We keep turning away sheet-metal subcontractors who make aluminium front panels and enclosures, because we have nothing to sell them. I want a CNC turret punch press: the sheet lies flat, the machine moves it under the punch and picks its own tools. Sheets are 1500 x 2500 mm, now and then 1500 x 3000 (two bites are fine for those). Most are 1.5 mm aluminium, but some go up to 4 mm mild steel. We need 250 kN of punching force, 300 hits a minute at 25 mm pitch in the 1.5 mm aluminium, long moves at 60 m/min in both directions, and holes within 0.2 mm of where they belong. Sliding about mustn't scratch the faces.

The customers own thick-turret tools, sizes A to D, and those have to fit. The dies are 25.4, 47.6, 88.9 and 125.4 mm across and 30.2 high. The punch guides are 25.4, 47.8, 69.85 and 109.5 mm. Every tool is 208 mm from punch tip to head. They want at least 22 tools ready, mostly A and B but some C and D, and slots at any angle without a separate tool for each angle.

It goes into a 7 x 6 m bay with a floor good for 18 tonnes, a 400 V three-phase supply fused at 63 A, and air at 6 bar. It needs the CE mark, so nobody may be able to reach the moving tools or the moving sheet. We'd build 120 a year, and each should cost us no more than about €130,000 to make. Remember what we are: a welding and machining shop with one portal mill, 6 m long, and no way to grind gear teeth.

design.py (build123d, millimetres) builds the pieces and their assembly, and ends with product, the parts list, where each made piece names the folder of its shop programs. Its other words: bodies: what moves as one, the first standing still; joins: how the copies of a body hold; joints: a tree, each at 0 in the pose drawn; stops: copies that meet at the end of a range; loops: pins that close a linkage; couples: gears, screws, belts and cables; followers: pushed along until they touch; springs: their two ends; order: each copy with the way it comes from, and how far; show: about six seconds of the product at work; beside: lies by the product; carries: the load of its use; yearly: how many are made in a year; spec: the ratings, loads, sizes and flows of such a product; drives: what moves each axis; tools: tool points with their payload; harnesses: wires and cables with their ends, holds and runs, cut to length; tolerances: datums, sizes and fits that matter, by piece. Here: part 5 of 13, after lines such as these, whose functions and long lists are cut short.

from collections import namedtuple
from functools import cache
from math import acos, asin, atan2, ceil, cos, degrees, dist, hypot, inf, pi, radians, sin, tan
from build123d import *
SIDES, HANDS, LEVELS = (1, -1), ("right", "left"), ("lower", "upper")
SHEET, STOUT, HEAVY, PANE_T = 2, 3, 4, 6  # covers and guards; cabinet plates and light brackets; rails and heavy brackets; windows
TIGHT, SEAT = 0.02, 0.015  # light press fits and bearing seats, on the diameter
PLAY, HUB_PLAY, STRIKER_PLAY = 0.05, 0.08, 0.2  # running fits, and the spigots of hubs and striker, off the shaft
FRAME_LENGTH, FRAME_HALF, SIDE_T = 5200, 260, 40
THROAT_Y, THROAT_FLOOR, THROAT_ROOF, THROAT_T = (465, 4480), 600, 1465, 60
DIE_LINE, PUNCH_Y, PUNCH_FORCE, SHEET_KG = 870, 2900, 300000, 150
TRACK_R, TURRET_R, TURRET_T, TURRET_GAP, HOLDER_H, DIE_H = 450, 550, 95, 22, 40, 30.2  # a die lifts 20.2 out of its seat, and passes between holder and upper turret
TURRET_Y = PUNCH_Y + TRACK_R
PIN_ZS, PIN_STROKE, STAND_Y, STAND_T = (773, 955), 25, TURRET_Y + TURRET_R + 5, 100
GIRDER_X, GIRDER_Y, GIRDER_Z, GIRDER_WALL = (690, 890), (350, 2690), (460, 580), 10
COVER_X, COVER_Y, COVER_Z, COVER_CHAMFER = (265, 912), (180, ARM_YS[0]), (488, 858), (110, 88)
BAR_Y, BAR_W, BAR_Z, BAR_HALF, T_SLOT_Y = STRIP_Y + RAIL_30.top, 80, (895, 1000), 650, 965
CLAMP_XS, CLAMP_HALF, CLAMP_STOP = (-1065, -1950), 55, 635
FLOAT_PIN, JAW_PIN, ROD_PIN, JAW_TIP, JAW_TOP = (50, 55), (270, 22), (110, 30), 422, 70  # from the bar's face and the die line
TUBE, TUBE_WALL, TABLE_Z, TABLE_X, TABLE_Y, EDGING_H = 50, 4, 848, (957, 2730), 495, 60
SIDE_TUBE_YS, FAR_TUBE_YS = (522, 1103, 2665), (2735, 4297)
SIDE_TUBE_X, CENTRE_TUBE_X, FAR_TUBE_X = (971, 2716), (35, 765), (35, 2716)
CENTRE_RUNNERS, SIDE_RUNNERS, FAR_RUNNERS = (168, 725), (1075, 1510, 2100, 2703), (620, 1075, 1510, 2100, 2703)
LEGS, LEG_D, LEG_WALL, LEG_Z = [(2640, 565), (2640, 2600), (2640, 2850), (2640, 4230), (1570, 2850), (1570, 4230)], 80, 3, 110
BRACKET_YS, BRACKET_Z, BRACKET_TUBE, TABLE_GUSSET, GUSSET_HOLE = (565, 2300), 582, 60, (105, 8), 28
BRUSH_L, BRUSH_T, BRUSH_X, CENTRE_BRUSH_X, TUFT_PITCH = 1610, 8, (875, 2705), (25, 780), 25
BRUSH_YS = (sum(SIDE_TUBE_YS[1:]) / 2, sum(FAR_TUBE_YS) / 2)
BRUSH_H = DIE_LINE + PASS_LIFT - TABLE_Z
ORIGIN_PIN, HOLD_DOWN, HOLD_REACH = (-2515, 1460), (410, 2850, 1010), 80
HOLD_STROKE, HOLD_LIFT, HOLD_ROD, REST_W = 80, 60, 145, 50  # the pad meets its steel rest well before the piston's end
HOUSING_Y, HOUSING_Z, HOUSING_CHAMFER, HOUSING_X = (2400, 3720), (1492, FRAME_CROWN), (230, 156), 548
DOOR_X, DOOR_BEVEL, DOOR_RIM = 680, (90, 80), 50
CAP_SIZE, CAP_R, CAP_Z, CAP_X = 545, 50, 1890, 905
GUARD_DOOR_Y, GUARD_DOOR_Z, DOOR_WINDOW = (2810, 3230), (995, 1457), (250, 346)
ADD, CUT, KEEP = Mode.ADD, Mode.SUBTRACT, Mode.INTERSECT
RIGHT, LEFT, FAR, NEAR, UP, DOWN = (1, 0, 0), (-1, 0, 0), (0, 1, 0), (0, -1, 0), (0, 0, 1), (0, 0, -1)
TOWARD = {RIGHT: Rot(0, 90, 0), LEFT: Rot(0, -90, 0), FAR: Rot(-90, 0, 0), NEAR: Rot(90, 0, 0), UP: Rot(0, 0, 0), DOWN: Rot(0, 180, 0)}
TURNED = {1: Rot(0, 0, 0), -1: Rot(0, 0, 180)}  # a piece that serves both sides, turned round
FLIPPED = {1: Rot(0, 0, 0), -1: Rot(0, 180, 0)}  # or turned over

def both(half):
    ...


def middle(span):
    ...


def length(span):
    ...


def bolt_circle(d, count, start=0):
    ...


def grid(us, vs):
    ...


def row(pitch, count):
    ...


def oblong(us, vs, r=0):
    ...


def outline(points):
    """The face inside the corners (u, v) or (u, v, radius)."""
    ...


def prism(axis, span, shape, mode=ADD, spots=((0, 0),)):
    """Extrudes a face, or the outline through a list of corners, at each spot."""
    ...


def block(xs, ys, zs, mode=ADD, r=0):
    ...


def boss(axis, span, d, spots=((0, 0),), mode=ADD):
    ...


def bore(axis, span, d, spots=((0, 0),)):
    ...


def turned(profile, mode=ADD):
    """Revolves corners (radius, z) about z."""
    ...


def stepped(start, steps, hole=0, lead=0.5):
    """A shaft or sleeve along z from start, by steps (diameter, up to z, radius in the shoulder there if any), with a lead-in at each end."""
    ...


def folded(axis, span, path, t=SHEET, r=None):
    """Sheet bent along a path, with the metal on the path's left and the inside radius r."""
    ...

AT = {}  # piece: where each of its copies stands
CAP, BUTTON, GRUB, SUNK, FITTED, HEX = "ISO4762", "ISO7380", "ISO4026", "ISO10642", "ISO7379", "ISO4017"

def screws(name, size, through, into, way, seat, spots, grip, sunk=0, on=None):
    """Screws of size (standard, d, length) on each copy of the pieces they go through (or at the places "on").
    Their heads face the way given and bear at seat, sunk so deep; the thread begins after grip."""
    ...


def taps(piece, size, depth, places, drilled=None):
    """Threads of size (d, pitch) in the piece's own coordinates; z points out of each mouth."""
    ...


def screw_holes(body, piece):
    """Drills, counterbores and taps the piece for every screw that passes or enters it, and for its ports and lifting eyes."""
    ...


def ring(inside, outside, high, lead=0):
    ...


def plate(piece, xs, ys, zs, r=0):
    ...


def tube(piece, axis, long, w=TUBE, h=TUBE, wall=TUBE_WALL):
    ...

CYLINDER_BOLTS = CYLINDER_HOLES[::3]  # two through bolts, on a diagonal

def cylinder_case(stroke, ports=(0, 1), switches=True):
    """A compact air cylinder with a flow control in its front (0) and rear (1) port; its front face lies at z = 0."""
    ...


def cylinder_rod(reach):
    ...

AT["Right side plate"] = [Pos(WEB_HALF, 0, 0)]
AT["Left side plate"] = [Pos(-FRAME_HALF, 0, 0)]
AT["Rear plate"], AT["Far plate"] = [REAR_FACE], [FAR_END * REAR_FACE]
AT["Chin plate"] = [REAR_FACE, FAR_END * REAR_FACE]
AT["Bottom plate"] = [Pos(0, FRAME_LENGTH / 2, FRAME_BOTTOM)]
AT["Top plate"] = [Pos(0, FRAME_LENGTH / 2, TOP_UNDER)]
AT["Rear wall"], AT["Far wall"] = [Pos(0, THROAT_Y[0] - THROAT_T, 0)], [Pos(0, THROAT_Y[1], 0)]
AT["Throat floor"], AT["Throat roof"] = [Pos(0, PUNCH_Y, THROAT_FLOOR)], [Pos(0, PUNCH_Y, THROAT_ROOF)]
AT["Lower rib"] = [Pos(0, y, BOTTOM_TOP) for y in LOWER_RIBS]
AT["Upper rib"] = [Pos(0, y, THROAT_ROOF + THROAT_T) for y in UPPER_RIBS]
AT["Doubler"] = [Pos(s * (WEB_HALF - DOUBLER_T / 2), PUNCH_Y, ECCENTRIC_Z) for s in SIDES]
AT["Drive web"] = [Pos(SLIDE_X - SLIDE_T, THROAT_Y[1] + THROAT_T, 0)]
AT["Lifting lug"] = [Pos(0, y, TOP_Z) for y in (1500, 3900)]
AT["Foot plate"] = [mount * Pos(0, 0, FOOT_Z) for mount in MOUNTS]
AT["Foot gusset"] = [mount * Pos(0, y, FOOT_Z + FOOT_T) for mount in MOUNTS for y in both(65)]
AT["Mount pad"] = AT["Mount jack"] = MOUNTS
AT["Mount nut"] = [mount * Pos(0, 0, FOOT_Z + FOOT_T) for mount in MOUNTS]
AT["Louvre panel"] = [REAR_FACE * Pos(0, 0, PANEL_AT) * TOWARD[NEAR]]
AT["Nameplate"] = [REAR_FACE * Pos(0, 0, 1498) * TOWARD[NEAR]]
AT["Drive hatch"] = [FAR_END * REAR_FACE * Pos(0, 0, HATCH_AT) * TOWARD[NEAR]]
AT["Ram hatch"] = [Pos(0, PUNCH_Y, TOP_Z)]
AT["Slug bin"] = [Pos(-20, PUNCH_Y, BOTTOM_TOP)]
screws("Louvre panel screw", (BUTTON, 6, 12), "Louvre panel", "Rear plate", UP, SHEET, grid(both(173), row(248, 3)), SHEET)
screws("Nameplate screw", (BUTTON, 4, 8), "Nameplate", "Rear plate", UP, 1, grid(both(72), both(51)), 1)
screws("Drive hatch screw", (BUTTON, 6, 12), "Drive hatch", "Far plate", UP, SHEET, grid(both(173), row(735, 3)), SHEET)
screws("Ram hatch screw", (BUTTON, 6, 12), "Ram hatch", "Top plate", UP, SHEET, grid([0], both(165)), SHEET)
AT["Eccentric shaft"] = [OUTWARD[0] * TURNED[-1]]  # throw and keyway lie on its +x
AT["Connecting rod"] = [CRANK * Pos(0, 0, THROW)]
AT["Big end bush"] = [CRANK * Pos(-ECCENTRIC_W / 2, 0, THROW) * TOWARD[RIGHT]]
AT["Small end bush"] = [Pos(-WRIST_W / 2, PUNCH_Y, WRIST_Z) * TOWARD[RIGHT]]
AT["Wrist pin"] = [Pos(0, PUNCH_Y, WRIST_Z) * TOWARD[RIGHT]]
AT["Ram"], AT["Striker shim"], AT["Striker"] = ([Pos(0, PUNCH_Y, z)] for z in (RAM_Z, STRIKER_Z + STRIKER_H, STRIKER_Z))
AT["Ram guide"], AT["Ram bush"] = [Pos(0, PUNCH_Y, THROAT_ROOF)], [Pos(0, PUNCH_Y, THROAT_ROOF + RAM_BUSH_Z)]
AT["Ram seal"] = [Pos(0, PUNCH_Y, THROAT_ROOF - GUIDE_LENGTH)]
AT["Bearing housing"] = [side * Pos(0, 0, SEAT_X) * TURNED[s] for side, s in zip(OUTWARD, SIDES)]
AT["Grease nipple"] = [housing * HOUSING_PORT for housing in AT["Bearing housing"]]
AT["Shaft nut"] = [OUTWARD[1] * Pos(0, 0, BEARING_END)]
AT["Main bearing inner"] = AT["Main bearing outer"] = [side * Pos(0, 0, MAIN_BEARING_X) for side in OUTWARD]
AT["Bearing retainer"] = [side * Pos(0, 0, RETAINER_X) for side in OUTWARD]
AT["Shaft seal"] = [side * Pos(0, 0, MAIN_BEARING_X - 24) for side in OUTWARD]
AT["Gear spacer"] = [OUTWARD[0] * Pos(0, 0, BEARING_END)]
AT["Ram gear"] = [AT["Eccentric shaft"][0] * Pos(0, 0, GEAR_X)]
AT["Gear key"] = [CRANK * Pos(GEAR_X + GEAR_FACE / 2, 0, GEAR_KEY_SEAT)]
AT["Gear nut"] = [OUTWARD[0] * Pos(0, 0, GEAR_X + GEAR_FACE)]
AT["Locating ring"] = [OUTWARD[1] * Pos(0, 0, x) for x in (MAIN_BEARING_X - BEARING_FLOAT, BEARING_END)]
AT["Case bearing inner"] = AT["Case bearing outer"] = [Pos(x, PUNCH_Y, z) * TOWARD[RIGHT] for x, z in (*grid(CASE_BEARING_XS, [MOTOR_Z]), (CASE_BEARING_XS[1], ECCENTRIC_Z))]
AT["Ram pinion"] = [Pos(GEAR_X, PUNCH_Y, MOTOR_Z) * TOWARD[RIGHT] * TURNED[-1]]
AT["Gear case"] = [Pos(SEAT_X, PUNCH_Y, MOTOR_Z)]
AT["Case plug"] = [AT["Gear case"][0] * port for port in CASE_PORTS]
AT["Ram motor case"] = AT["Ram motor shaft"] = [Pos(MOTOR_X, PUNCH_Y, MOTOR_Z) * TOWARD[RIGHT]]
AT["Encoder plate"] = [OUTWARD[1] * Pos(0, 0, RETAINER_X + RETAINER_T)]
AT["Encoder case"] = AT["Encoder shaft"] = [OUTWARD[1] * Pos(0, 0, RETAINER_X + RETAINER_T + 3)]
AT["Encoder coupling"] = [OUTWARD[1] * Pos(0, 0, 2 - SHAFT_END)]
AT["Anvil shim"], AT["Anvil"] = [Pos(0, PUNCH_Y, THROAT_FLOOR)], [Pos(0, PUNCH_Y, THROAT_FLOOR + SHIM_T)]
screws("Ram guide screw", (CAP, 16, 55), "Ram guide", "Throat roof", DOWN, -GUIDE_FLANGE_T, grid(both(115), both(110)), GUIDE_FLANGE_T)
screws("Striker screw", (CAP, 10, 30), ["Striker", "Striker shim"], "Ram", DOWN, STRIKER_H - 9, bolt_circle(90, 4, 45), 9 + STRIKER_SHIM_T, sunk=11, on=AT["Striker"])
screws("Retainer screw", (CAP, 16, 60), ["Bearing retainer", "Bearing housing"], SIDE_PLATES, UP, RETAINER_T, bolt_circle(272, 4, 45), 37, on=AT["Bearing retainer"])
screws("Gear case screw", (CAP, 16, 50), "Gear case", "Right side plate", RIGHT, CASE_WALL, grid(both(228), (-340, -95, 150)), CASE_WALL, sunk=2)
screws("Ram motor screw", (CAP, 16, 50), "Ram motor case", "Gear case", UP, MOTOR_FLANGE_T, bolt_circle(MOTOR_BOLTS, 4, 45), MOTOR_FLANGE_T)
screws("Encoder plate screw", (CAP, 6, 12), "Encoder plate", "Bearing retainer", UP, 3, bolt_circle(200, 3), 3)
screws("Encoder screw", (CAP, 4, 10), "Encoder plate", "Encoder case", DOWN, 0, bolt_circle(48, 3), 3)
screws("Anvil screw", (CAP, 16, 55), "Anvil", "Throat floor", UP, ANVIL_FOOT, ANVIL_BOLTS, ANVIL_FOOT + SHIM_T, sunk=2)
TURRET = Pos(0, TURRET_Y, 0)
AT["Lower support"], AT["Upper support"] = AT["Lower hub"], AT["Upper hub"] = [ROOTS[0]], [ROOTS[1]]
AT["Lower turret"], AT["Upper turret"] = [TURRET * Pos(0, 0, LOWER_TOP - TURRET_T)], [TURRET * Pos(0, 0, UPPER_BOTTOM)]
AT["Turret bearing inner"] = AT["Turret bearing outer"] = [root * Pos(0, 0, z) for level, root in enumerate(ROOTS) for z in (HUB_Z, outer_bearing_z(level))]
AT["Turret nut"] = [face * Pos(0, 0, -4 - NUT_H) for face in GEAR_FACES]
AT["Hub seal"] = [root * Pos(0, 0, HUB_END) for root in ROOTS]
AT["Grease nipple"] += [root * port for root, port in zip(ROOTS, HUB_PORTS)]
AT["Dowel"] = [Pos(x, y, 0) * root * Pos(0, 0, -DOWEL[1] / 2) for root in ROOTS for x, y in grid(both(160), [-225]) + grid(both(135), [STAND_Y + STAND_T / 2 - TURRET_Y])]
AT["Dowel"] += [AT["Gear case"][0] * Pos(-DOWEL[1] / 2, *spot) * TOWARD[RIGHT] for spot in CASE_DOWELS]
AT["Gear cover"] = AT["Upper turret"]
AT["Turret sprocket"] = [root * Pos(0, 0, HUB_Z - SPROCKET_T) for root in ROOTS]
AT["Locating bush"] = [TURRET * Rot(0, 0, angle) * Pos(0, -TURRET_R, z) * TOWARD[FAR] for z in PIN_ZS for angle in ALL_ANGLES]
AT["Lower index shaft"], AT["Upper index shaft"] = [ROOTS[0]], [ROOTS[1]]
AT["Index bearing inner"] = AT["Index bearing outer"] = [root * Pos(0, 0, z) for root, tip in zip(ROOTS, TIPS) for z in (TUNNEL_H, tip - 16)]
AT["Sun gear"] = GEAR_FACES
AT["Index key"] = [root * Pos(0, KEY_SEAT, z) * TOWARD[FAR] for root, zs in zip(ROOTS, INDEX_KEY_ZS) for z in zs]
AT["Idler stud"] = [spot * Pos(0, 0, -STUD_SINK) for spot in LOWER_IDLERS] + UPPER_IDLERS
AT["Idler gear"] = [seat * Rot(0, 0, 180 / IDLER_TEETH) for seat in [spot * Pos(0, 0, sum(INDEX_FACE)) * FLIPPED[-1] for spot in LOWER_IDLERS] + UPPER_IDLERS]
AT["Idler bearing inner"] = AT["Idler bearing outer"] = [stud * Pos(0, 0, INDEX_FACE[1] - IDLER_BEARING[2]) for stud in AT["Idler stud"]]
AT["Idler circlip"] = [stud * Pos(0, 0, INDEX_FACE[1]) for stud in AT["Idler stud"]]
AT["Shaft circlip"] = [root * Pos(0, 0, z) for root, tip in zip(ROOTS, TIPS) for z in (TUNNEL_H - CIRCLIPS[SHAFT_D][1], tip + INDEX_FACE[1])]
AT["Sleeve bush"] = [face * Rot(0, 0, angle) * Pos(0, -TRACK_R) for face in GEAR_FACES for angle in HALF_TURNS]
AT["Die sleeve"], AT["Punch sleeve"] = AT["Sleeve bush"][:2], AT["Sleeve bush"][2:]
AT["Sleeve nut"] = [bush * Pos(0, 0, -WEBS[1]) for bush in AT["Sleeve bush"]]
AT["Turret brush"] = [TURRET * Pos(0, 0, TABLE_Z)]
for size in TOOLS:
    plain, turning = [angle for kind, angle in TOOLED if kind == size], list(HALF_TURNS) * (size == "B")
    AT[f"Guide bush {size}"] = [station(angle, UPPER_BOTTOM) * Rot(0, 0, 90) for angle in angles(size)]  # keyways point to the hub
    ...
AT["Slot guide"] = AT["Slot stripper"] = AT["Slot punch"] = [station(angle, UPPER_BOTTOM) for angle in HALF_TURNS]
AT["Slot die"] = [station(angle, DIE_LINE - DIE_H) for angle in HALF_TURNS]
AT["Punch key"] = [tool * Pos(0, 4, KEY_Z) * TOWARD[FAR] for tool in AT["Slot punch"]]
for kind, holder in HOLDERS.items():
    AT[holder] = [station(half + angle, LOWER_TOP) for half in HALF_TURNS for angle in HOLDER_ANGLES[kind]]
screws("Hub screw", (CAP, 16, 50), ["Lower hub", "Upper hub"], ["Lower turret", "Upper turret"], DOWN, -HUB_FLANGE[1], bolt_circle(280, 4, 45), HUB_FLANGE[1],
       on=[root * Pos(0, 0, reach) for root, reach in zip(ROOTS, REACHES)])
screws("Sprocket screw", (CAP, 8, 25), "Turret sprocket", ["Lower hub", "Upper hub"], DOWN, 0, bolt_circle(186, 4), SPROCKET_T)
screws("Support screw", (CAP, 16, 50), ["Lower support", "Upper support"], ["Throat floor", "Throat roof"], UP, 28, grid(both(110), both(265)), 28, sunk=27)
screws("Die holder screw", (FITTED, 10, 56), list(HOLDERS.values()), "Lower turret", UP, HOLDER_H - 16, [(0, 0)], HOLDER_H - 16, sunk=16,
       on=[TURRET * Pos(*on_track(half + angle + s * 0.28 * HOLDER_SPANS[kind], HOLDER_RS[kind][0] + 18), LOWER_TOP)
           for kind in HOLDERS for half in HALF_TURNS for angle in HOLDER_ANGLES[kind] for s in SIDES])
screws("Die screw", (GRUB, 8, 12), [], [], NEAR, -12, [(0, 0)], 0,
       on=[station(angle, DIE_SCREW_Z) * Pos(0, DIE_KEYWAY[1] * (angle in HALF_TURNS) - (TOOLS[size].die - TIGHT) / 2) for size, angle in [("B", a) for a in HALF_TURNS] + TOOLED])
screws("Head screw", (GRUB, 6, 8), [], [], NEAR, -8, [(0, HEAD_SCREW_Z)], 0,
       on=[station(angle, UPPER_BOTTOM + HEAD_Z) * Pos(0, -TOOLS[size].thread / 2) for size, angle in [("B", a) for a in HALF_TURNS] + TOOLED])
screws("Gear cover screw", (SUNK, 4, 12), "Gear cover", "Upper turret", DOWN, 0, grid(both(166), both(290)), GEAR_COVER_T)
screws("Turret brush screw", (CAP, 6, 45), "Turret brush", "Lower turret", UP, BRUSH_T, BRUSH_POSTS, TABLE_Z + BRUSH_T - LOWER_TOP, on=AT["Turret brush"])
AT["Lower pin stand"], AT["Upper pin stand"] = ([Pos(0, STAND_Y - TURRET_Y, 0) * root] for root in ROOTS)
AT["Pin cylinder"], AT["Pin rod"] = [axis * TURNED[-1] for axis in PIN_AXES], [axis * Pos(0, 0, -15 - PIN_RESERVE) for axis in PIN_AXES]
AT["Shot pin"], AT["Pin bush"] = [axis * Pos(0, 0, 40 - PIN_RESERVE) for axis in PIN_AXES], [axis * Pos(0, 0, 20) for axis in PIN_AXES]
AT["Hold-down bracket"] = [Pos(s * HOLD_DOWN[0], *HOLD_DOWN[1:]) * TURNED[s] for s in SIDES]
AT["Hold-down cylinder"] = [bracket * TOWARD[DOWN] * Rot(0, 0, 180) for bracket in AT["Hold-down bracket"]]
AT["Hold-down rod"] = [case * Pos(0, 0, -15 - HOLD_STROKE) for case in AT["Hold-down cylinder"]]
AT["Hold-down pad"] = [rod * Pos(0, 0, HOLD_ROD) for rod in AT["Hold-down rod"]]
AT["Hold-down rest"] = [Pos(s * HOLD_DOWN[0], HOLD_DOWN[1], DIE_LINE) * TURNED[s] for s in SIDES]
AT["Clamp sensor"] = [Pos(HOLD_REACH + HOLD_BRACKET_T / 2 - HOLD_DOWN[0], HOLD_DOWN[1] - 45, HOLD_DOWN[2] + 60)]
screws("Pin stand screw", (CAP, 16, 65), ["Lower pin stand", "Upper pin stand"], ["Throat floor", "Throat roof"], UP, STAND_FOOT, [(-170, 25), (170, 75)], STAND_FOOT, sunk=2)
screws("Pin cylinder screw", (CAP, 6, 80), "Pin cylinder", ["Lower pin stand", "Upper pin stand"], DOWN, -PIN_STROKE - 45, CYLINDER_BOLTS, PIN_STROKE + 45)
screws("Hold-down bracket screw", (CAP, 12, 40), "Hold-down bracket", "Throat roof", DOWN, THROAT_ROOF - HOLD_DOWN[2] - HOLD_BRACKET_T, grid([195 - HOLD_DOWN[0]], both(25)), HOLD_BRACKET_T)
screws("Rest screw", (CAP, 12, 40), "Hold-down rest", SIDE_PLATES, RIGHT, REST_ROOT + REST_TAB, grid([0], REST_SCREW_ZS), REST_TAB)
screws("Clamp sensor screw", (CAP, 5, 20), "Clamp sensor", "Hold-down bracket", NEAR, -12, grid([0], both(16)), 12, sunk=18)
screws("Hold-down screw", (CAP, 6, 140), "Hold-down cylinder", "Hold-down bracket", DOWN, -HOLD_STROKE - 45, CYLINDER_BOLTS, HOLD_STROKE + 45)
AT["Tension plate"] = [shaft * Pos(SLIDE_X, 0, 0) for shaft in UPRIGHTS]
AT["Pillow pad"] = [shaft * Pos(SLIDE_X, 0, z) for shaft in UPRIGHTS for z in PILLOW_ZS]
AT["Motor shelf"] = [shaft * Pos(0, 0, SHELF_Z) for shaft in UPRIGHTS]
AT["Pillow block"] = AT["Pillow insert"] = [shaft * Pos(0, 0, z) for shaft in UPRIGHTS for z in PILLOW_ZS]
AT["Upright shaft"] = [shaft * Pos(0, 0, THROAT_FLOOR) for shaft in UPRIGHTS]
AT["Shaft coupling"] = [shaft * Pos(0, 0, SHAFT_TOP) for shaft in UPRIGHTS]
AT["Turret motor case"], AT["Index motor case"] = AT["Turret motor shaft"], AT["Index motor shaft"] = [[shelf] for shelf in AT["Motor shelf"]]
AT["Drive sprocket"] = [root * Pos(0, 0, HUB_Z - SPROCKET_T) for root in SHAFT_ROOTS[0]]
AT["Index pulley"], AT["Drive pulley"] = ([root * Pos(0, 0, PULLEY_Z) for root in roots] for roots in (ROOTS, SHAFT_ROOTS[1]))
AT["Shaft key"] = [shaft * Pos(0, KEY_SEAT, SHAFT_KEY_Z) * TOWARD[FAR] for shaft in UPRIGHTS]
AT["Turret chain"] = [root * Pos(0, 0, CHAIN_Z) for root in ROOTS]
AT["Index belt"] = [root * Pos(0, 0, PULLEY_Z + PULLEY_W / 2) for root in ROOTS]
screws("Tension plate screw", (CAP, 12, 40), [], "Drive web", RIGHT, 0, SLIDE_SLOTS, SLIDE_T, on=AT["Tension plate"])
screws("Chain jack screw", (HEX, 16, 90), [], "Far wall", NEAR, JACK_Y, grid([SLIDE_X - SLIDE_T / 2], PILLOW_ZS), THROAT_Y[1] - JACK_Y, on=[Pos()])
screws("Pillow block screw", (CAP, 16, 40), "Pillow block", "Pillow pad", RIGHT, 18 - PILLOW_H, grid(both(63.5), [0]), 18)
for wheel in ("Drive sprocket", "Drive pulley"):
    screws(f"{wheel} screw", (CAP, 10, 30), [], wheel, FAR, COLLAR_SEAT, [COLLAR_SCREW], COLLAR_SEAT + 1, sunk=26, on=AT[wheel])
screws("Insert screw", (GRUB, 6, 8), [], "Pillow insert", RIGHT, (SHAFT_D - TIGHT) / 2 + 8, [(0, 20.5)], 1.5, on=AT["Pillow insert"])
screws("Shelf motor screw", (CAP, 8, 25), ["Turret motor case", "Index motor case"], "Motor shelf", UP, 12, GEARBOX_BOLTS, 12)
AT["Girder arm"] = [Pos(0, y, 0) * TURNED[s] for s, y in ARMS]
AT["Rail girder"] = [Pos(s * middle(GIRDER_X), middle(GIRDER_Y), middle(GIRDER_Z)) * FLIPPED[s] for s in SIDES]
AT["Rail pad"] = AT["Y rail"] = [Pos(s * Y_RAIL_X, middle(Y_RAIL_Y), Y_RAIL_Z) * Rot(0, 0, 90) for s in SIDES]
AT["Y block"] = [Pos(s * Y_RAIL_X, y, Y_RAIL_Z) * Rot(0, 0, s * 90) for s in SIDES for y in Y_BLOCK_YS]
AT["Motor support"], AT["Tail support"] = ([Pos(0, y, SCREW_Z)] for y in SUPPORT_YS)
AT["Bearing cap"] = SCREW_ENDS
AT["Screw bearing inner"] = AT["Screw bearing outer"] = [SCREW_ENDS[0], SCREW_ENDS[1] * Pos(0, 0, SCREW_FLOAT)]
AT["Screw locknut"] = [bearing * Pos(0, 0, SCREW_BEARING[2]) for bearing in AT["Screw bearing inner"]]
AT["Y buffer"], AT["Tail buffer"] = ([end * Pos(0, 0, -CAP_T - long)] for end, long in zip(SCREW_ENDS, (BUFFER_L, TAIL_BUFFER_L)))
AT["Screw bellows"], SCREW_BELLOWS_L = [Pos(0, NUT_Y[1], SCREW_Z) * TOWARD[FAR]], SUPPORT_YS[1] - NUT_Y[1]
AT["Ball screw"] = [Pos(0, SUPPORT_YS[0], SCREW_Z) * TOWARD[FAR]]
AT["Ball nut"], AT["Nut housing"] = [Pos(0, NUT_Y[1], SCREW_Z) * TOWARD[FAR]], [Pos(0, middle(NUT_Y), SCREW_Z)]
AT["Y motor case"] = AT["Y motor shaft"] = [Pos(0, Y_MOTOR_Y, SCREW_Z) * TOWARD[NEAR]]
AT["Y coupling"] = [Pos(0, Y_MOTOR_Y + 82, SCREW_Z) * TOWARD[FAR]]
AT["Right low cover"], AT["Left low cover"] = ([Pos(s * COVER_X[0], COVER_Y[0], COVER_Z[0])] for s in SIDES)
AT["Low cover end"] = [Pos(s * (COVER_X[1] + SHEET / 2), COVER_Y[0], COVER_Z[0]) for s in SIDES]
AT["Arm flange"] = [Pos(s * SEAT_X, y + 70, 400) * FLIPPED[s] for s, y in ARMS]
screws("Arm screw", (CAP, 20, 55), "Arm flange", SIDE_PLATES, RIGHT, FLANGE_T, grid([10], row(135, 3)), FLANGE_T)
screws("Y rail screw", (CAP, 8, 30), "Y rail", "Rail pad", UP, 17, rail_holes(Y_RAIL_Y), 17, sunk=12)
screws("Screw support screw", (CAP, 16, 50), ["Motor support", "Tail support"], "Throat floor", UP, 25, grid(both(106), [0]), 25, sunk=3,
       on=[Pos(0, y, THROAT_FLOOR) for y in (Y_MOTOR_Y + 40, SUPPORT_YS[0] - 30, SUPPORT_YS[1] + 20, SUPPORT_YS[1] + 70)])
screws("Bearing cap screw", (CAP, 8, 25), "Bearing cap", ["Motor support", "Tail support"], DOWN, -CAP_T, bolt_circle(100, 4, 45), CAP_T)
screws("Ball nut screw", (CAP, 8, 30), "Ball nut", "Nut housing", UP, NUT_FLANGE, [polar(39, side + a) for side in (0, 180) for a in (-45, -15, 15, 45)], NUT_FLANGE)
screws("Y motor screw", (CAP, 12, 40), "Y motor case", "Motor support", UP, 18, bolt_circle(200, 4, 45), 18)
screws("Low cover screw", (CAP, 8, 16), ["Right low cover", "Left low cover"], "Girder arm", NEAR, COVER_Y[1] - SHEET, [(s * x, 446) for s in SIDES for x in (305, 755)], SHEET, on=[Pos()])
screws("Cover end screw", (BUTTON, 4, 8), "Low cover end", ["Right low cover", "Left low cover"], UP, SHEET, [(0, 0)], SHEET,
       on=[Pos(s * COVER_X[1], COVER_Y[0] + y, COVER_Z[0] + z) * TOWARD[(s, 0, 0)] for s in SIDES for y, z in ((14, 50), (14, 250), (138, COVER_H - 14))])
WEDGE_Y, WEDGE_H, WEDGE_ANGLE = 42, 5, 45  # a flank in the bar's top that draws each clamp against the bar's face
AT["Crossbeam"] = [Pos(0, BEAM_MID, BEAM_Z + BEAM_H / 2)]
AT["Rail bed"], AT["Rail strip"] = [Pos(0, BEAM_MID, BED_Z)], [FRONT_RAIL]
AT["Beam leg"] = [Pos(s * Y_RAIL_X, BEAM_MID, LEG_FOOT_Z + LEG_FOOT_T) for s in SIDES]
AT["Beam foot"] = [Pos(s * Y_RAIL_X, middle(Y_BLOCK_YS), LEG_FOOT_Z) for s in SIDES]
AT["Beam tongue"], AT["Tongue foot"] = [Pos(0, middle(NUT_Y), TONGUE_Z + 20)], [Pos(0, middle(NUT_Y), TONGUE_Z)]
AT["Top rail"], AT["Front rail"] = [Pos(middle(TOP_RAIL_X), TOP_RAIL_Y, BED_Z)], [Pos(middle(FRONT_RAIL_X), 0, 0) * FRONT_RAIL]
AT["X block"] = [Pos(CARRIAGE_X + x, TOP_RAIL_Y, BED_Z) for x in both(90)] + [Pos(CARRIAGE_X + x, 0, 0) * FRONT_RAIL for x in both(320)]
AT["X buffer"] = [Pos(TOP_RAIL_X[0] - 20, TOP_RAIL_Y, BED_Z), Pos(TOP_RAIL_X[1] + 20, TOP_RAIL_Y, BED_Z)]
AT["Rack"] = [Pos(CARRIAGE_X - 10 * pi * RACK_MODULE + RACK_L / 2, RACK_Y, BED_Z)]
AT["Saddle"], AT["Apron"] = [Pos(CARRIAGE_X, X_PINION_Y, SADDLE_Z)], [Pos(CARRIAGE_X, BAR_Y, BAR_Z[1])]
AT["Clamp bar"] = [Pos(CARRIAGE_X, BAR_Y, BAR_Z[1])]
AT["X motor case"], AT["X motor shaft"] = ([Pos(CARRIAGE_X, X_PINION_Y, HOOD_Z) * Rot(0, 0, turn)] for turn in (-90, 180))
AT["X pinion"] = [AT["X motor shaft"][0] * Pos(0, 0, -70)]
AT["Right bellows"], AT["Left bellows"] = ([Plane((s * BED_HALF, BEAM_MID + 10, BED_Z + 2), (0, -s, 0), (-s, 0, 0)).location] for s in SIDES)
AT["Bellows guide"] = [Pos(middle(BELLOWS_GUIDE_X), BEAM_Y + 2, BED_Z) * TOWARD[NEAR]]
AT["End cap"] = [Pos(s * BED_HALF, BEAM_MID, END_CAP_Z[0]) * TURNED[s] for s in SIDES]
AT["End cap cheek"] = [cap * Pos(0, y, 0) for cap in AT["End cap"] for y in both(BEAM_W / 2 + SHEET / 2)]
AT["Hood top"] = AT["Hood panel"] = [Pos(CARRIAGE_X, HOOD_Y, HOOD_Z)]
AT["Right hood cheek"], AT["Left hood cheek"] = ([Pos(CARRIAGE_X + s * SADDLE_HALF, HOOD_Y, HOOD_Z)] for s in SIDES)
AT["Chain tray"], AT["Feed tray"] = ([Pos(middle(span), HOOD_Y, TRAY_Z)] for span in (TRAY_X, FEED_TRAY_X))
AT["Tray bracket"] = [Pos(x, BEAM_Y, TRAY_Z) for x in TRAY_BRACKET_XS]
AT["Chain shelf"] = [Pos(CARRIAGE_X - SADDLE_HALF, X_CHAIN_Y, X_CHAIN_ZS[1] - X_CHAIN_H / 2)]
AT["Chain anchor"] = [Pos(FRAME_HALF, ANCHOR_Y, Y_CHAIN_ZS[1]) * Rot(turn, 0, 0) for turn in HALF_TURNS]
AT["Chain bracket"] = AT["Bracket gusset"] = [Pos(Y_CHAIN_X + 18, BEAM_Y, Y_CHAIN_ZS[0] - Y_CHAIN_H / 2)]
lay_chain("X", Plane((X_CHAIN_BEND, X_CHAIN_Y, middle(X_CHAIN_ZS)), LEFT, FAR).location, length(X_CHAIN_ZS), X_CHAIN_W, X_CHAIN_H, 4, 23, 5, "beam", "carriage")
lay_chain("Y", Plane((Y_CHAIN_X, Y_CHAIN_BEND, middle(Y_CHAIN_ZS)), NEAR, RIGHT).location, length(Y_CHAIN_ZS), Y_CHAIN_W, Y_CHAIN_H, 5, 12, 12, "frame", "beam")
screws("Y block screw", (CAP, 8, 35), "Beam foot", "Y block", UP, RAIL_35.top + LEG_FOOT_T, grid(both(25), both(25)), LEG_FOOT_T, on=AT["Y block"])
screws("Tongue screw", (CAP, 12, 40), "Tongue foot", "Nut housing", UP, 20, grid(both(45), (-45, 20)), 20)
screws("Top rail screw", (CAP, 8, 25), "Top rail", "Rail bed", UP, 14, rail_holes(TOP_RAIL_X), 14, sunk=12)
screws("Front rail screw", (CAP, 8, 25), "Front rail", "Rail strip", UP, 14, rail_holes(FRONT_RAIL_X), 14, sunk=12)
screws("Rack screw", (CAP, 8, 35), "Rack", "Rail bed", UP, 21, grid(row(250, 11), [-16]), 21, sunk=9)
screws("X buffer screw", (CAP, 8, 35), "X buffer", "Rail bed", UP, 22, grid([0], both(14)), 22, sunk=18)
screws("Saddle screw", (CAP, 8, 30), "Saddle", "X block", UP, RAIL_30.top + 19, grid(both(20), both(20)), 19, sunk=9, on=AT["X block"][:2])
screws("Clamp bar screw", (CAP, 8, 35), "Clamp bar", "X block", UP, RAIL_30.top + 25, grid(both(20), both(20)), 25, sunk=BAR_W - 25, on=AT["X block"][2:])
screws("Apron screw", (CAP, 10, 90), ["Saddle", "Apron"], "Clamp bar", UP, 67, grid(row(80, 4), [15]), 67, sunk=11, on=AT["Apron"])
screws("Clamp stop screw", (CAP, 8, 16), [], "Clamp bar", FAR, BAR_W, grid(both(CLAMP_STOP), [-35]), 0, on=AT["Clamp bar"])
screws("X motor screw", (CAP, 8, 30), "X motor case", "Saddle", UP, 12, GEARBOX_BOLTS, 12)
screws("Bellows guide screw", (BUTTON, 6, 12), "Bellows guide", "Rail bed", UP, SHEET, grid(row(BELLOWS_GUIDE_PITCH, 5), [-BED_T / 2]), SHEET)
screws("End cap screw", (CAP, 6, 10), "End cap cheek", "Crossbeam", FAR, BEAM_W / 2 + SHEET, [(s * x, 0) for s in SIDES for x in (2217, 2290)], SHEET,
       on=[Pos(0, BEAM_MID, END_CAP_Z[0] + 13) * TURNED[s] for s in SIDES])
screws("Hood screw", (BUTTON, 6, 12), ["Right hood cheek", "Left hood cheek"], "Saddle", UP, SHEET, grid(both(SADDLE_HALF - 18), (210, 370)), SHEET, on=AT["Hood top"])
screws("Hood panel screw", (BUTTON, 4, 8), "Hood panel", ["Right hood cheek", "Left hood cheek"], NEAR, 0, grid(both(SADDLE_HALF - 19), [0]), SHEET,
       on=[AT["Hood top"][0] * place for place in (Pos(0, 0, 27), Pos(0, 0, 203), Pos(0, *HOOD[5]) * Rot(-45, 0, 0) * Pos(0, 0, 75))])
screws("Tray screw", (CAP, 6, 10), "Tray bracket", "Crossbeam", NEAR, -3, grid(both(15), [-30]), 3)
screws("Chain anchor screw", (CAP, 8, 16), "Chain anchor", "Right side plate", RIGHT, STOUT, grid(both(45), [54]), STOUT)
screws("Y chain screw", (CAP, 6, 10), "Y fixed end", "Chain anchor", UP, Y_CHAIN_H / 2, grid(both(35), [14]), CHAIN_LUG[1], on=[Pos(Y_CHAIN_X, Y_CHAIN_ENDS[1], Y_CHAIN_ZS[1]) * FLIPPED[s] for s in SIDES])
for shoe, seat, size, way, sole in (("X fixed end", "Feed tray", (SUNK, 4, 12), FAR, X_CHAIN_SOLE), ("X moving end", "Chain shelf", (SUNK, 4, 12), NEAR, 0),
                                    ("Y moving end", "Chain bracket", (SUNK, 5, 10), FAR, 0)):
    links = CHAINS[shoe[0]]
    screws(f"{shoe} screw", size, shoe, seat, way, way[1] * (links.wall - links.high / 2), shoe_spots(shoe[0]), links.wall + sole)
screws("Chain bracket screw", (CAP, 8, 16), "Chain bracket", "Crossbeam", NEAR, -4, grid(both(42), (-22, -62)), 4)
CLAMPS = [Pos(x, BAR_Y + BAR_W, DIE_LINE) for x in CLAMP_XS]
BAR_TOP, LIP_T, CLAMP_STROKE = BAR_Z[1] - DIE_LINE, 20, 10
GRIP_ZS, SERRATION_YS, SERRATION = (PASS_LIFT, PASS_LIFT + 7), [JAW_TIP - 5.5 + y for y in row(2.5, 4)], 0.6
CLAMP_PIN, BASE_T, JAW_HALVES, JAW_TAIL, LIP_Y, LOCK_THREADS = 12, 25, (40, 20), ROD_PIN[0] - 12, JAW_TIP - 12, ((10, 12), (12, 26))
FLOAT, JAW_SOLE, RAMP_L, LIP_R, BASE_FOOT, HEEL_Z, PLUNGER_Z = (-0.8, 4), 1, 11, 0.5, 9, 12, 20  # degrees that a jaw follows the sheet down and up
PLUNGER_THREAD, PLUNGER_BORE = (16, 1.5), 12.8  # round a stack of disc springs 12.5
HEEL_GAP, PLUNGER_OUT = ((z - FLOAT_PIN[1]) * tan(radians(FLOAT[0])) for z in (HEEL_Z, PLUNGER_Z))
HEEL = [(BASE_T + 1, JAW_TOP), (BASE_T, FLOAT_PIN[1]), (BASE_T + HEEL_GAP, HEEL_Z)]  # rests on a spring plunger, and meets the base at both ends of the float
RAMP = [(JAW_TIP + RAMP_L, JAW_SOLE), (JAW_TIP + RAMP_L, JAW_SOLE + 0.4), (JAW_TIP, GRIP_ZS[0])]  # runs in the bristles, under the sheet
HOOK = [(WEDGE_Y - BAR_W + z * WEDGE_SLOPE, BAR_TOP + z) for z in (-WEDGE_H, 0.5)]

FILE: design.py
JAW_KNEE, JAW_NOSE, JAW_PLAY = JAW_PIN[0] + 5, JAW_PIN[0] + 35, 0.06  # the nose passes between the turrets; the lower jaw's flanks are ground to their play
LOWER_JAW = [*HEEL, (100, JAW_SOLE), *RAMP, (LIP_Y, GRIP_ZS[0], LIP_R), (LIP_Y, 16), (JAW_NOSE, 19.5, 15), (JAW_KNEE, 42, 10), (165, JAW_TOP, 10)]
UPPER_JAW = [(JAW_TAIL, 17), (JAW_PIN[0] - 10, 8), (JAW_NOSE, 8), (LIP_Y + 1, GRIP_ZS[1]), (JAW_TIP, GRIP_ZS[1]), (JAW_TIP, 18), (JAW_NOSE, 19.5, 15), (JAW_KNEE, 38, 10), (JAW_TAIL, 43)]
JAW_WINDOW, JAW_MOUTH = (oblong(both(JAW_HALVES[1] + 0.1), ys, 11) for ys in ((82, LIP_Y - 15), (LIP_Y - 45, JAW_TIP + 12)))
JAW_FORK = oblong(both(8.5), (JAW_TAIL - 10, ROD_PIN[0] + 12), 8)
JAW_SLOT = oblong((ROD_PIN[0] - 20, ROD_PIN[0] + 6), [ROD_PIN[1] + z for z in both(4.05)], 4)
LEVER_Z, LEVER_PIN, LEVER_PIN_Z = 120, (3, 20), 8
LOCKS = [Pos(x, T_SLOT_Y, BAR_Z[1]) for x in CLAMP_XS]
AT["Clamp base"] = AT["Lower jaw"] = AT["Upper jaw"] = CLAMPS
AT["Float pin"] = [clamp * Pos(-CLAMP_HALF, *FLOAT_PIN) * TOWARD[RIGHT] for clamp in CLAMPS]
AT["Plunger case"] = AT["Plunger pin"] = [clamp * Pos(0, 0, PLUNGER_Z) * TOWARD[FAR] for clamp in CLAMPS]
AT["Jaw pin"] = [clamp * Pos(-40, *JAW_PIN) * TOWARD[RIGHT] for clamp in CLAMPS]
AT["Clamp cylinder"] = [clamp * Pos(0, ROD_PIN[0], JAW_TOP) * TOWARD[DOWN] for clamp in CLAMPS]
AT["Clamp rod"] = [case * Pos(0, 0, -15) for case in AT["Clamp cylinder"]]
AT["T-nut"], AT["Lock spindle"] = [lock * Pos(0, 0, -14) for lock in LOCKS], [lock * Pos(0, 0, LIP_T) * Rot(0, 0, 150) for lock in LOCKS]
AT["Lock lever"] = [spindle * Pos(0, 0, LEVER_Z) for spindle in AT["Lock spindle"]]
AT["Lever pin"] = [lever * Pos(0, -LEVER_PIN[1] / 2, LEVER_PIN_Z) * TOWARD[FAR] for lever in AT["Lock lever"]]
screws("Clamp cylinder screw", (CAP, 6, 65), "Clamp cylinder", "Lower jaw", DOWN, -CLAMP_STROKE - 45, CYLINDER_BOLTS, CLAMP_STROKE + 45)
taps("Clamp base", PLUNGER_THREAD, BASE_T + 2, [Pos(0, 0, PLUNGER_Z) * TOWARD[NEAR]])


def make_clamp_base():
    top, back = BAR_TOP + LIP_T, WEDGE_Y - BAR_W - 9
    with BuildPart() as base:
        prism("x", both(CLAMP_HALF), [(0, BASE_FOOT), (66, BASE_FOOT), (66, 76), (BASE_T, 76), (BASE_T, top), (back, top), (back, HOOK[0][1]), *HOOK, (0, HOOK[1][1])])
        block(both(JAW_HALVES[0] + JAW_PLAY / 2), (BASE_T, 70), (0, 90), CUT)
        screw_holes(base, "Clamp base")
        bore("x", both(CLAMP_HALF), CLAMP_PIN - TIGHT, [FLOAT_PIN])
        bore("z", (BAR_TOP, top), 12.5, [(0, T_SLOT_Y - BAR_Y - BAR_W)])
    return base.part


def serrations(half, z):
    prism("x", both(half), bolt_circle(2 * SERRATION, 4), CUT, grid(SERRATION_YS, [z]))


def make_lower_jaw():
    half, lip = JAW_HALVES[0], GRIP_ZS[0]
    with BuildPart() as jaw:
        prism("x", both(half), LOWER_JAW)
        prism("z", (0, JAW_TOP), JAW_WINDOW, CUT)
        prism("z", (lip, JAW_TOP), JAW_MOUTH, CUT)
        bore("x", both(half), CLAMP_PIN + TIGHT, [FLOAT_PIN])
        bore("x", both(half), CLAMP_PIN - TIGHT, [JAW_PIN])
        screw_holes(jaw, "Lower jaw")
    return jaw.part


def make_upper_jaw():
    half = JAW_HALVES[1]
    with BuildPart() as jaw:
        prism("x", both(half), UPPER_JAW)
        serrations(half, GRIP_ZS[1])
        bore("x", both(half), CLAMP_PIN + PLAY, [JAW_PIN])
        prism("z", (0, JAW_TOP), JAW_FORK, CUT)  # for the rod
        prism("x", both(half), JAW_SLOT, CUT)  # for its cross pin
    return jaw.part


def make_plunger_case():
    """Screwed in or out, it sets the lip level with the bristles' tips."""
    with BuildPart() as case:
        stepped(1, [(PLUNGER_THREAD[0], BASE_T - 1)])
        bore("z", (6, BASE_T - 3), PLUNGER_BORE)
        bore("z", (BASE_T - 3, BASE_T), 6)
        prism("z", (1, 4.5), bolt_circle(6 / cos(pi / 6), 6), CUT)
    return case.part


def make_plunger_pin():
    with BuildPart() as pin:
        stepped(BASE_T - 7, [(PLUNGER_BORE - PLAY, BASE_T - 3), (6 - PLAY, BASE_T + PLUNGER_OUT)], lead=1.5)
    return pin.part


def make_float_pin():
    return ring(0, CLAMP_PIN, 2 * CLAMP_HALF, 1)


def make_jaw_pin():
    return ring(0, CLAMP_PIN, 2 * JAW_HALVES[0], 1)


def make_clamp_cylinder():
    return cylinder_case(CLAMP_STROKE, ports=[0], switches=False)


def make_clamp_rod():
    pin = JAW_TOP + 15 - ROD_PIN[1]
    with BuildPart() as rod:
        stepped(-15, [(63 - PLAY, 0), (16 - PLAY, pin + 9)])
        boss("x", both(19), 8, [(0, pin)])
    return rod.part


def make_t_nut():
    with BuildPart() as nut:
        block(both(14), both(11), (-8, 0))
        block(both(14), both(6.85), (0, 8))
        bore("z", both(8), 12)
    return nut.part


def spindle_blank():
    with BuildPart() as spindle:
        stepped(-LIP_T - 21, [(LOCK_THREADS[1][0], 0), (24, 10), (13, LEVER_Z), (7.7, LEVER_Z + 3), (LOCK_THREADS[0][0], LEVER_Z + 3 + LOCK_THREADS[0][1])], lead=1)  # threads for T-nut and lever
    return spindle.part


def make_lock_spindle():
    with BuildPart() as spindle:
        add(spindle_blank())
        bore("y", both(LEVER_PIN[1]), LEVER_PIN[0], [(0, LEVER_Z + LEVER_PIN_Z)])
    return spindle.part


def make_lock_lever():
    with BuildPart() as lever:
        turned([(0, 0), (11, 0), (13, 30, 5), (0, 30)])
        prism("y", both(6), [(0, 12), (72, 30, 4), (72, 41, 4), (0, 28)])
        bore("z", (0, 17), 10)
        bore("y", both(LEVER_PIN[1]), LEVER_PIN[0] - TIGHT, [(0, LEVER_PIN_Z)])
    return lever.part


def make_lever_pin():
    return ring(0, *LEVER_PIN, 0.3)


# ---------------------------------------------------------------- Tables
TUBE_Z, TUBE_UNDER = TABLE_Z - TUBE / 2, TABLE_Z - TUBE
DECK_Y = middle(SIDE_TUBE_YS)
LEG_TOP, BRACKET_FLANGE_T = TUBE_UNDER - 8, 12
POST_T, POST_STEM, POST_FOOT, POST_FOOT_T, POST_BOLTS = 30, 36, 104, 20, grid(both(38), [0])
BRACKET_X = (GIRDER_X[1] + BRACKET_FLANGE_T, SIDE_RUNNERS[0] + BRACKET_TUBE / 2)
EDGING_YS = ((TABLE_Y + 52, SIDE_TUBE_YS[2] + TUBE / 2), (FAR_TUBE_YS[0] - TUBE / 2, FAR_TUBE_YS[1] + TUBE / 2))
POSTS = [(s * CENTRE_RUNNERS[0], y) for s in SIDES for y in (800, 2350, *FAR_TUBE_YS)]
GIRDER_POSTS = [(s * CENTRE_RUNNERS[1], 1600) for s in SIDES]
SHORT_RUNNERS = (*CENTRE_RUNNERS, SIDE_RUNNERS[0], SIDE_RUNNERS[-1])
AT["Side tube"] = [Pos(s * middle(SIDE_TUBE_X), y, TUBE_Z) * TURNED[s] for s in SIDES for y in SIDE_TUBE_YS]
AT["Centre tube"] = [Pos(s * middle(CENTRE_TUBE_X), y, TUBE_Z) * TURNED[s] for s in SIDES for y in SIDE_TUBE_YS]
AT["Far tube"] = [Pos(s * middle(FAR_TUBE_X), y, TUBE_Z) * TURNED[s] for s in SIDES for y in FAR_TUBE_YS]
AT["Runner"] = [Pos(s * x, y, TUBE_Z) * TURNED[s] for s in SIDES for y, xs in zip(BRUSH_YS, (CENTRE_RUNNERS + SIDE_RUNNERS, FAR_RUNNERS)) for x in xs]
AT["Short runner"] = [Pos(s * x, DECK_Y, TUBE_Z) * TURNED[s] for s in SIDES for x in SHORT_RUNNERS]
LEG_SPOTS = [Pos(s * x, y, 0) for s in SIDES for x, y in LEGS]
AT["Leg plate"], AT["Table leg"] = ([spot * Pos(0, 0, z) for spot in LEG_SPOTS] for z in (LEG_TOP, LEG_Z))
AT["Levelling foot"] = LEG_SPOTS
AT["Table post"], AT["Girder post"] = [Pos(x, y, THROAT_FLOOR) for x, y in POSTS], [Pos(x, y, GIRDER_Z[1]) * Rot(0, 0, 90) for x, y in GIRDER_POSTS]
AT["Bracket flange"] = [Pos(s * GIRDER_X[1], y, middle(GIRDER_Z)) * TURNED[s] for s in SIDES for y in BRACKET_YS]
AT["Bracket arm"] = [Pos(s * middle(BRACKET_X), y, BRACKET_Z) for s in SIDES for y in BRACKET_YS]
AT["Bracket post"] = [Pos(s * SIDE_RUNNERS[0], y, middle((BRACKET_Z + BRACKET_TUBE / 2, TUBE_UNDER))) for s in SIDES for y in BRACKET_YS]
AT["Table gusset"] = [Pos(s * (SIDE_RUNNERS[0] - BRACKET_TUBE / 2), y, BRACKET_Z + BRACKET_TUBE / 2) * TURNED[-s] for s in SIDES for y in BRACKET_YS]
AT["Side deck"] = AT["Centre deck"] = [Pos(0, 0, TABLE_Z + SHEET / 2) * FLIPPED[s] for s in SIDES]
AT["End edging"] = [Pos(s * middle(TABLE_X), TABLE_Y, TUBE_UNDER + EDGING_H / 2) * FLIPPED[s] for s in SIDES]
AT["Side edging"], AT["Far edging"] = ([Pos(s * TABLE_X[1], middle(span), TUBE_UNDER) * TURNED[s] for s in SIDES] for span in EDGING_YS)
BRUSH_SPOTS = [(s * middle(BRUSH_X), y) for s in SIDES for y in BRUSH_YS]
BRUSH_SCREWS, CENTRE_BRUSH_SCREWS = grid(both(600), both((BRUSH_L - TUBE) / 2)), [(-s * 190, s * (BRUSH_L - TUBE) / 2) for s in SIDES]
ORIGIN_PANEL = (-middle(BRUSH_X), BRUSH_YS[0])
AT["Brush panel"], AT["Origin brush panel"] = [Pos(x, y, TABLE_Z) for x, y in BRUSH_SPOTS if (x, y) != ORIGIN_PANEL], [Pos(*ORIGIN_PANEL, TABLE_Z)]
AT["Centre brush panel"] = [Pos(s * middle(CENTRE_BRUSH_X), BRUSH_YS[0], TABLE_Z) for s in SIDES]

AT["Right inner brush panel"] = AT["Left inner brush panel"] = [Pos(0, BRUSH_YS[1], TABLE_Z)]
BRUSH_PANELS = ["Brush panel", "Origin brush panel", "Centre brush panel", "Right inner brush panel", "Left inner brush panel"]
FLAP_HALF, FLAP_R, FLAP_LEDGE, FLAP_ANGLE = 90, 760, 10, 60  # a piece at each guard door lifts out, for key and hand to change a die
AT["Brush flap"] = [TURRET * Rot(0, 0, s * FLAP_ANGLE) * Pos(0, 0, TABLE_Z) for s in SIDES]
AT["Origin plate"] = AT["Origin cylinder"] = [Pos(*ORIGIN_PIN, TUBE_UNDER - 12)]
AT["Origin rod"] = [AT["Origin cylinder"][0] * Pos(0, 0, -15 - PIN_STROKE)]
AT["Origin pin"] = [AT["Origin rod"][0] * Pos(0, 0, 55)]
screws("Origin cylinder screw", (CAP, 6, 80), "Origin cylinder", "Origin plate", DOWN, -PIN_STROKE - 45, CYLINDER_BOLTS, PIN_STROKE + 45)
screws("Post screw", (CAP, 10, 35), "Table post", "Throat floor", UP, POST_FOOT_T, POST_BOLTS, POST_FOOT_T)
screws("Girder post screw", (CAP, 10, 30), "Girder post", "Rail girder", UP, POST_FOOT_T, POST_BOLTS, POST_FOOT_T)
screws("Table bracket screw", (CAP, 10, 30), "Bracket flange", "Rail girder", RIGHT, BRACKET_FLANGE_T, grid(both(50), [28]), BRACKET_FLANGE_T)
screws("End edging screw", (BUTTON, 6, 12), "End edging", "Side tube", NEAR, 0, grid([-765, -205, 355], [0]), SHEET)
screws("Side edging screw", (BUTTON, 6, 12), ["Side edging", "Far edging"], "Runner", RIGHT, TUBE / 2 + SHEET, grid(both(600), [3]), SHEET,
       on=[place for place in AT["Runner"] if abs(place.position.X) == SIDE_RUNNERS[-1]])
screws("Brush screw", (BUTTON, 5, 12), BRUSH_PANELS[:2], ["Side tube", "Far tube"], UP, BRUSH_T, BRUSH_SCREWS, BRUSH_T)
screws("Centre brush screw", (BUTTON, 5, 12), BRUSH_PANELS[2:], ["Centre tube", "Far tube"], UP, BRUSH_T, CENTRE_BRUSH_SCREWS, BRUSH_T,
       on=[Pos(s * middle(CENTRE_BRUSH_X), y, TABLE_Z) for s in SIDES for y in BRUSH_YS])


def make_side_tube():
    return tube("Side tube", "x", length(SIDE_TUBE_X))


def make_centre_tube():
    return tube("Centre tube", "x", length(CENTRE_TUBE_X))


def make_far_tube():
    return tube("Far tube", "x", length(FAR_TUBE_X))


def make_runner():
    return tube("Runner", "y", length(FAR_TUBE_YS) - TUBE)


def make_short_runner():
    return tube("Short runner", "y", length(SIDE_TUBE_YS) - TUBE)


def make_leg_plate():
    return plate("Leg plate", both(85), both(65), (0, TUBE_UNDER - LEG_TOP), 12)


def make_table_leg():
    return ring(LEG_D - 2 * LEG_WALL, LEG_D, LEG_TOP - LEG_Z)


def make_levelling_foot():
    """Pad, dished base, M16 spindle and the insert that is pressed into the leg are one piece."""
    with BuildPart() as foot:
        turned([(0, 0), (52, 0), (53, 1), (53, 10), (54, 10), (54, 20, 4), (16, 34), (8, 34), (8, 170), (0, 170)])
        prism("z", (34, 48), bolt_circle(27.7, 6))
        stepped(LEG_Z - 4, [(LEG_D, LEG_Z), (LEG_D - 2 * LEG_WALL + TIGHT, LEG_Z + 40)], lead=1)
    return foot.part


def table_post(piece):
    high = TUBE_UNDER - AT[piece][0].position.Z
    half = [(POST_FOOT / 2, 0), (POST_FOOT / 2, POST_FOOT_T), (POST_STEM / 2, POST_FOOT_T, 8), (POST_STEM / 2, high)]
    with BuildPart() as post:
        prism("y", both(POST_T / 2), half + [(-p[0], *p[1:]) for p in half[::-1]])
        screw_holes(post, piece)
    return post.part


def make_table_post():
    return table_post("Table post")


def make_girder_post():
    return table_post("Girder post")


def make_bracket_flange():
    return plate("Bracket flange", (0, BRACKET_FLANGE_T), both(70), (-50, 100))


def make_bracket_arm():
    return tube("Bracket arm", "x", length(BRACKET_X), BRACKET_TUBE, BRACKET_TUBE)


def make_bracket_post():
    return tube("Bracket post", "z", TUBE_UNDER - BRACKET_Z - BRACKET_TUBE / 2, BRACKET_TUBE, BRACKET_TUBE)


def make_table_gusset():
    leg, thick = TABLE_GUSSET
    with BuildPart() as gusset:
        prism("y", both(thick / 2), [(0, 0), (leg, 0), (leg, 5), (5, leg), (0, leg)])
        bore("y", both(thick / 2), GUSSET_HOLE, [(leg / 3, leg / 3)])
    return gusset.part


DECK_END = BRUSH_YS[0] - BRUSH_L / 2 - 2


def make_side_deck():
    inner, notch, (left, right) = BRUSH_X[0], EDGING_YS[0][0], SIDE_TUBE_X
    with BuildPart() as deck:
        prism("z", both(SHEET / 2), [(inner, TABLE_Y), (TABLE_X[0] - 1, TABLE_Y), (TABLE_X[0] - 1, notch), (left, notch), (left, TABLE_Y + SHEET),
                                     (right, TABLE_Y + SHEET), (right, DECK_END), (inner, DECK_END)])
    return deck.part


def make_centre_deck():
    inner, outer = CENTRE_BRUSH_X
    with BuildPart() as deck:
        prism("z", both(SHEET / 2), [(inner, THROAT_Y[0] + 3), (COVER_X[0], THROAT_Y[0] + 3), (COVER_X[0], COVER_Y[1] + 3), (outer, COVER_Y[1] + 3), (outer, DECK_END), (inner, DECK_END)])
    return deck.part


def make_end_edging():
    half = length(TABLE_X) / 2
    with BuildPart() as edging:
        folded("z", both(EDGING_H / 2), [(-half, 50), (-half, 0), (half, 0), (half, 50)], r=10)
        screw_holes(edging, "End edging")
    return edging.part


def side_edging(piece, span):
    with BuildPart() as edging:
        folded("y", both(length(span) / 2), [(0, 0), (0, EDGING_H), (-20, EDGING_H)])
        screw_holes(edging, piece)
    return edging.part


def make_side_edging():
    return side_edging("Side edging", EDGING_YS[0])


def make_far_edging():
    return side_edging("Far edging", EDGING_YS[1])


def tufts(rows):
    """Rows of bristles (x, from y, to y); each row is one strip."""
    with BuildSketch(Plane.XY.offset(BRUSH_T)) as section:
        add([outline(oblong((x - 7, x + 7), ys)) for x, *ys in rows])
    extrude(section.sketch, BRUSH_H - BRUSH_T, dir=UP)


def parted(x, span, gaps):
    """The row at x, less what lies in the circles (x, y, radius)."""
    rows, start = [], span[0]
    for low, high in sorted((y - (r * r - (x - u) ** 2) ** 0.5, y + (r * r - (x - u) ** 2) ** 0.5) for u, y, r in gaps if abs(x - u) < r):
        rows.append((x, start, low))
        start = max(start, high)
    return [r for r in [*rows, (x, start, span[1])] if r[2] - r[1] > 8]


def screw_gaps(spots, x=0):
    return [(x + u, v, 16) for u, v in spots]


def brush_panel(piece, wide, spots, pin=None):
    with BuildPart() as panel:
        block(both(wide / 2), both(BRUSH_L / 2), (0, BRUSH_T))
        screw_holes(panel, piece)
        if pin:
            bore("z", (0, BRUSH_T), 34, [pin])
        gaps = screw_gaps(spots) + ([(*pin, 28)] if pin else [])
        tufts([strip for x in row(TUFT_PITCH, wide // TUFT_PITCH) for strip in parted(x, both(BRUSH_L / 2 - 4), gaps)])
    return panel.part


def make_brush_panel():
    return brush_panel("Brush panel", length(BRUSH_X), BRUSH_SCREWS)


def make_origin_brush_panel():
    return brush_panel("Origin brush panel", length(BRUSH_X), BRUSH_SCREWS, (ORIGIN_PIN[0] - ORIGIN_PANEL[0], ORIGIN_PIN[1] - ORIGIN_PANEL[1]))


def make_centre_brush_panel():
    return brush_panel("Centre brush panel", length(CENTRE_BRUSH_X), CENTRE_BRUSH_SCREWS)


def flap_blank(gap=0, high=BRUSH_T):
    with BuildPart() as blank:
        for more, zs in ((gap, (0, high)), (gap + FLAP_LEDGE, (BRUSH_T / 2, high))):
            block(both(FLAP_HALF + more), (-FLAP_R - more, -TRACK_R), zs, r=5)
    return blank.part


def make_brush_flap():
    with BuildPart() as flap:
        add(flap_blank())
        bore("z", (0, BRUSH_T), 2 * TURRET_R)
        tufts([(x, -FLAP_R, -TURRET_R - 12) for x in row(TUFT_PITCH, 8)])
    return flap.part


def inner_brush_panel(piece, side):
    wide, opening = BRUSH_X[0] - 1, flap_blank(0.3, BRUSH_H)
    turret, seat = (0, TURRET_Y - BRUSH_YS[1]), (side * HOLD_DOWN[0], HOLD_DOWN[1] - BRUSH_YS[1])
    with BuildPart() as panel:
        block((side, side * wide), both(BRUSH_L / 2), (0, BRUSH_T))
        bore("z", (0, BRUSH_T), 2 * TURRET_R, [turret])
        screw_holes(panel, piece)
        prism("z", (0, BRUSH_T), oblong(both(REST_W / 2 + 3), both(REST_W / 2 + 3), 3), CUT, [seat])  # for the hold-down's rest
        gaps = screw_gaps(CENTRE_BRUSH_SCREWS, side * middle(CENTRE_BRUSH_X)) + [(*turret, TURRET_R + 12), (*seat, 48)]
        tufts([strip for x in range(15, wide - 7, TUFT_PITCH) for strip in parted(side * x, both(BRUSH_L / 2 - 4), gaps)])
        with Locations(Pos(*turret) * Rot(0, 0, side * FLAP_ANGLE)):
            add(opening, mode=CUT)
    return panel.part


def make_right_inner_brush_panel():
    return inner_brush_panel("Right inner brush panel", 1)


def make_left_inner_brush_panel():
    return inner_brush_panel("Left inner brush panel", -1)


def make_origin_plate():
    with BuildPart() as body:
        block((-SIDE_RUNNERS[-1] - 20 - ORIGIN_PIN[0], 45), both(55), (0, 12), r=5)
        bore("z", (0, 12), 34)
        screw_holes(body, "Origin plate")
    return body.part


def make_origin_cylinder():
    return cylinder_case(PIN_STROKE, ports=[1])


def make_origin_rod():
    return cylinder_rod(55)


def make_origin_pin():
    with BuildPart() as pin:
        stepped(0, [(30, 66)], lead=2)
        screw_holes(pin, "Origin pin")
    return pin.part


# ---------------------------------------------------------------- Drive housings and turret guard
HOUSING_L, HOUSING_H, HOUSING_W = length(HOUSING_Y), length(HOUSING_Z), HOUSING_X - FRAME_HALF
HOUSING = [(HOUSING_L, 0), (HOUSING_L, HOUSING_H), (0, HOUSING_H), (0, HOUSING_CHAMFER[1]), (HOUSING_CHAMFER[0], 0)]
CAP_AT = (PUNCH_Y - HOUSING_Y[0], CAP_Z - HOUSING_Z[0])
RIM_W, BETWEEN_WALLS = DOOR_RIM - 0.75 * SHEET, both(HOUSING_L / 2 - SHEET - 0.25)
DOOR_W, DOOR_H, SWITCH_H = length(GUARD_DOOR_Y), length(GUARD_DOOR_Z), 33
GUARD_FLANGE, GUARD_FLANGE_Z = 30, (1290, 1434)  # by these the guards' fronts bear on the mesh from both sides
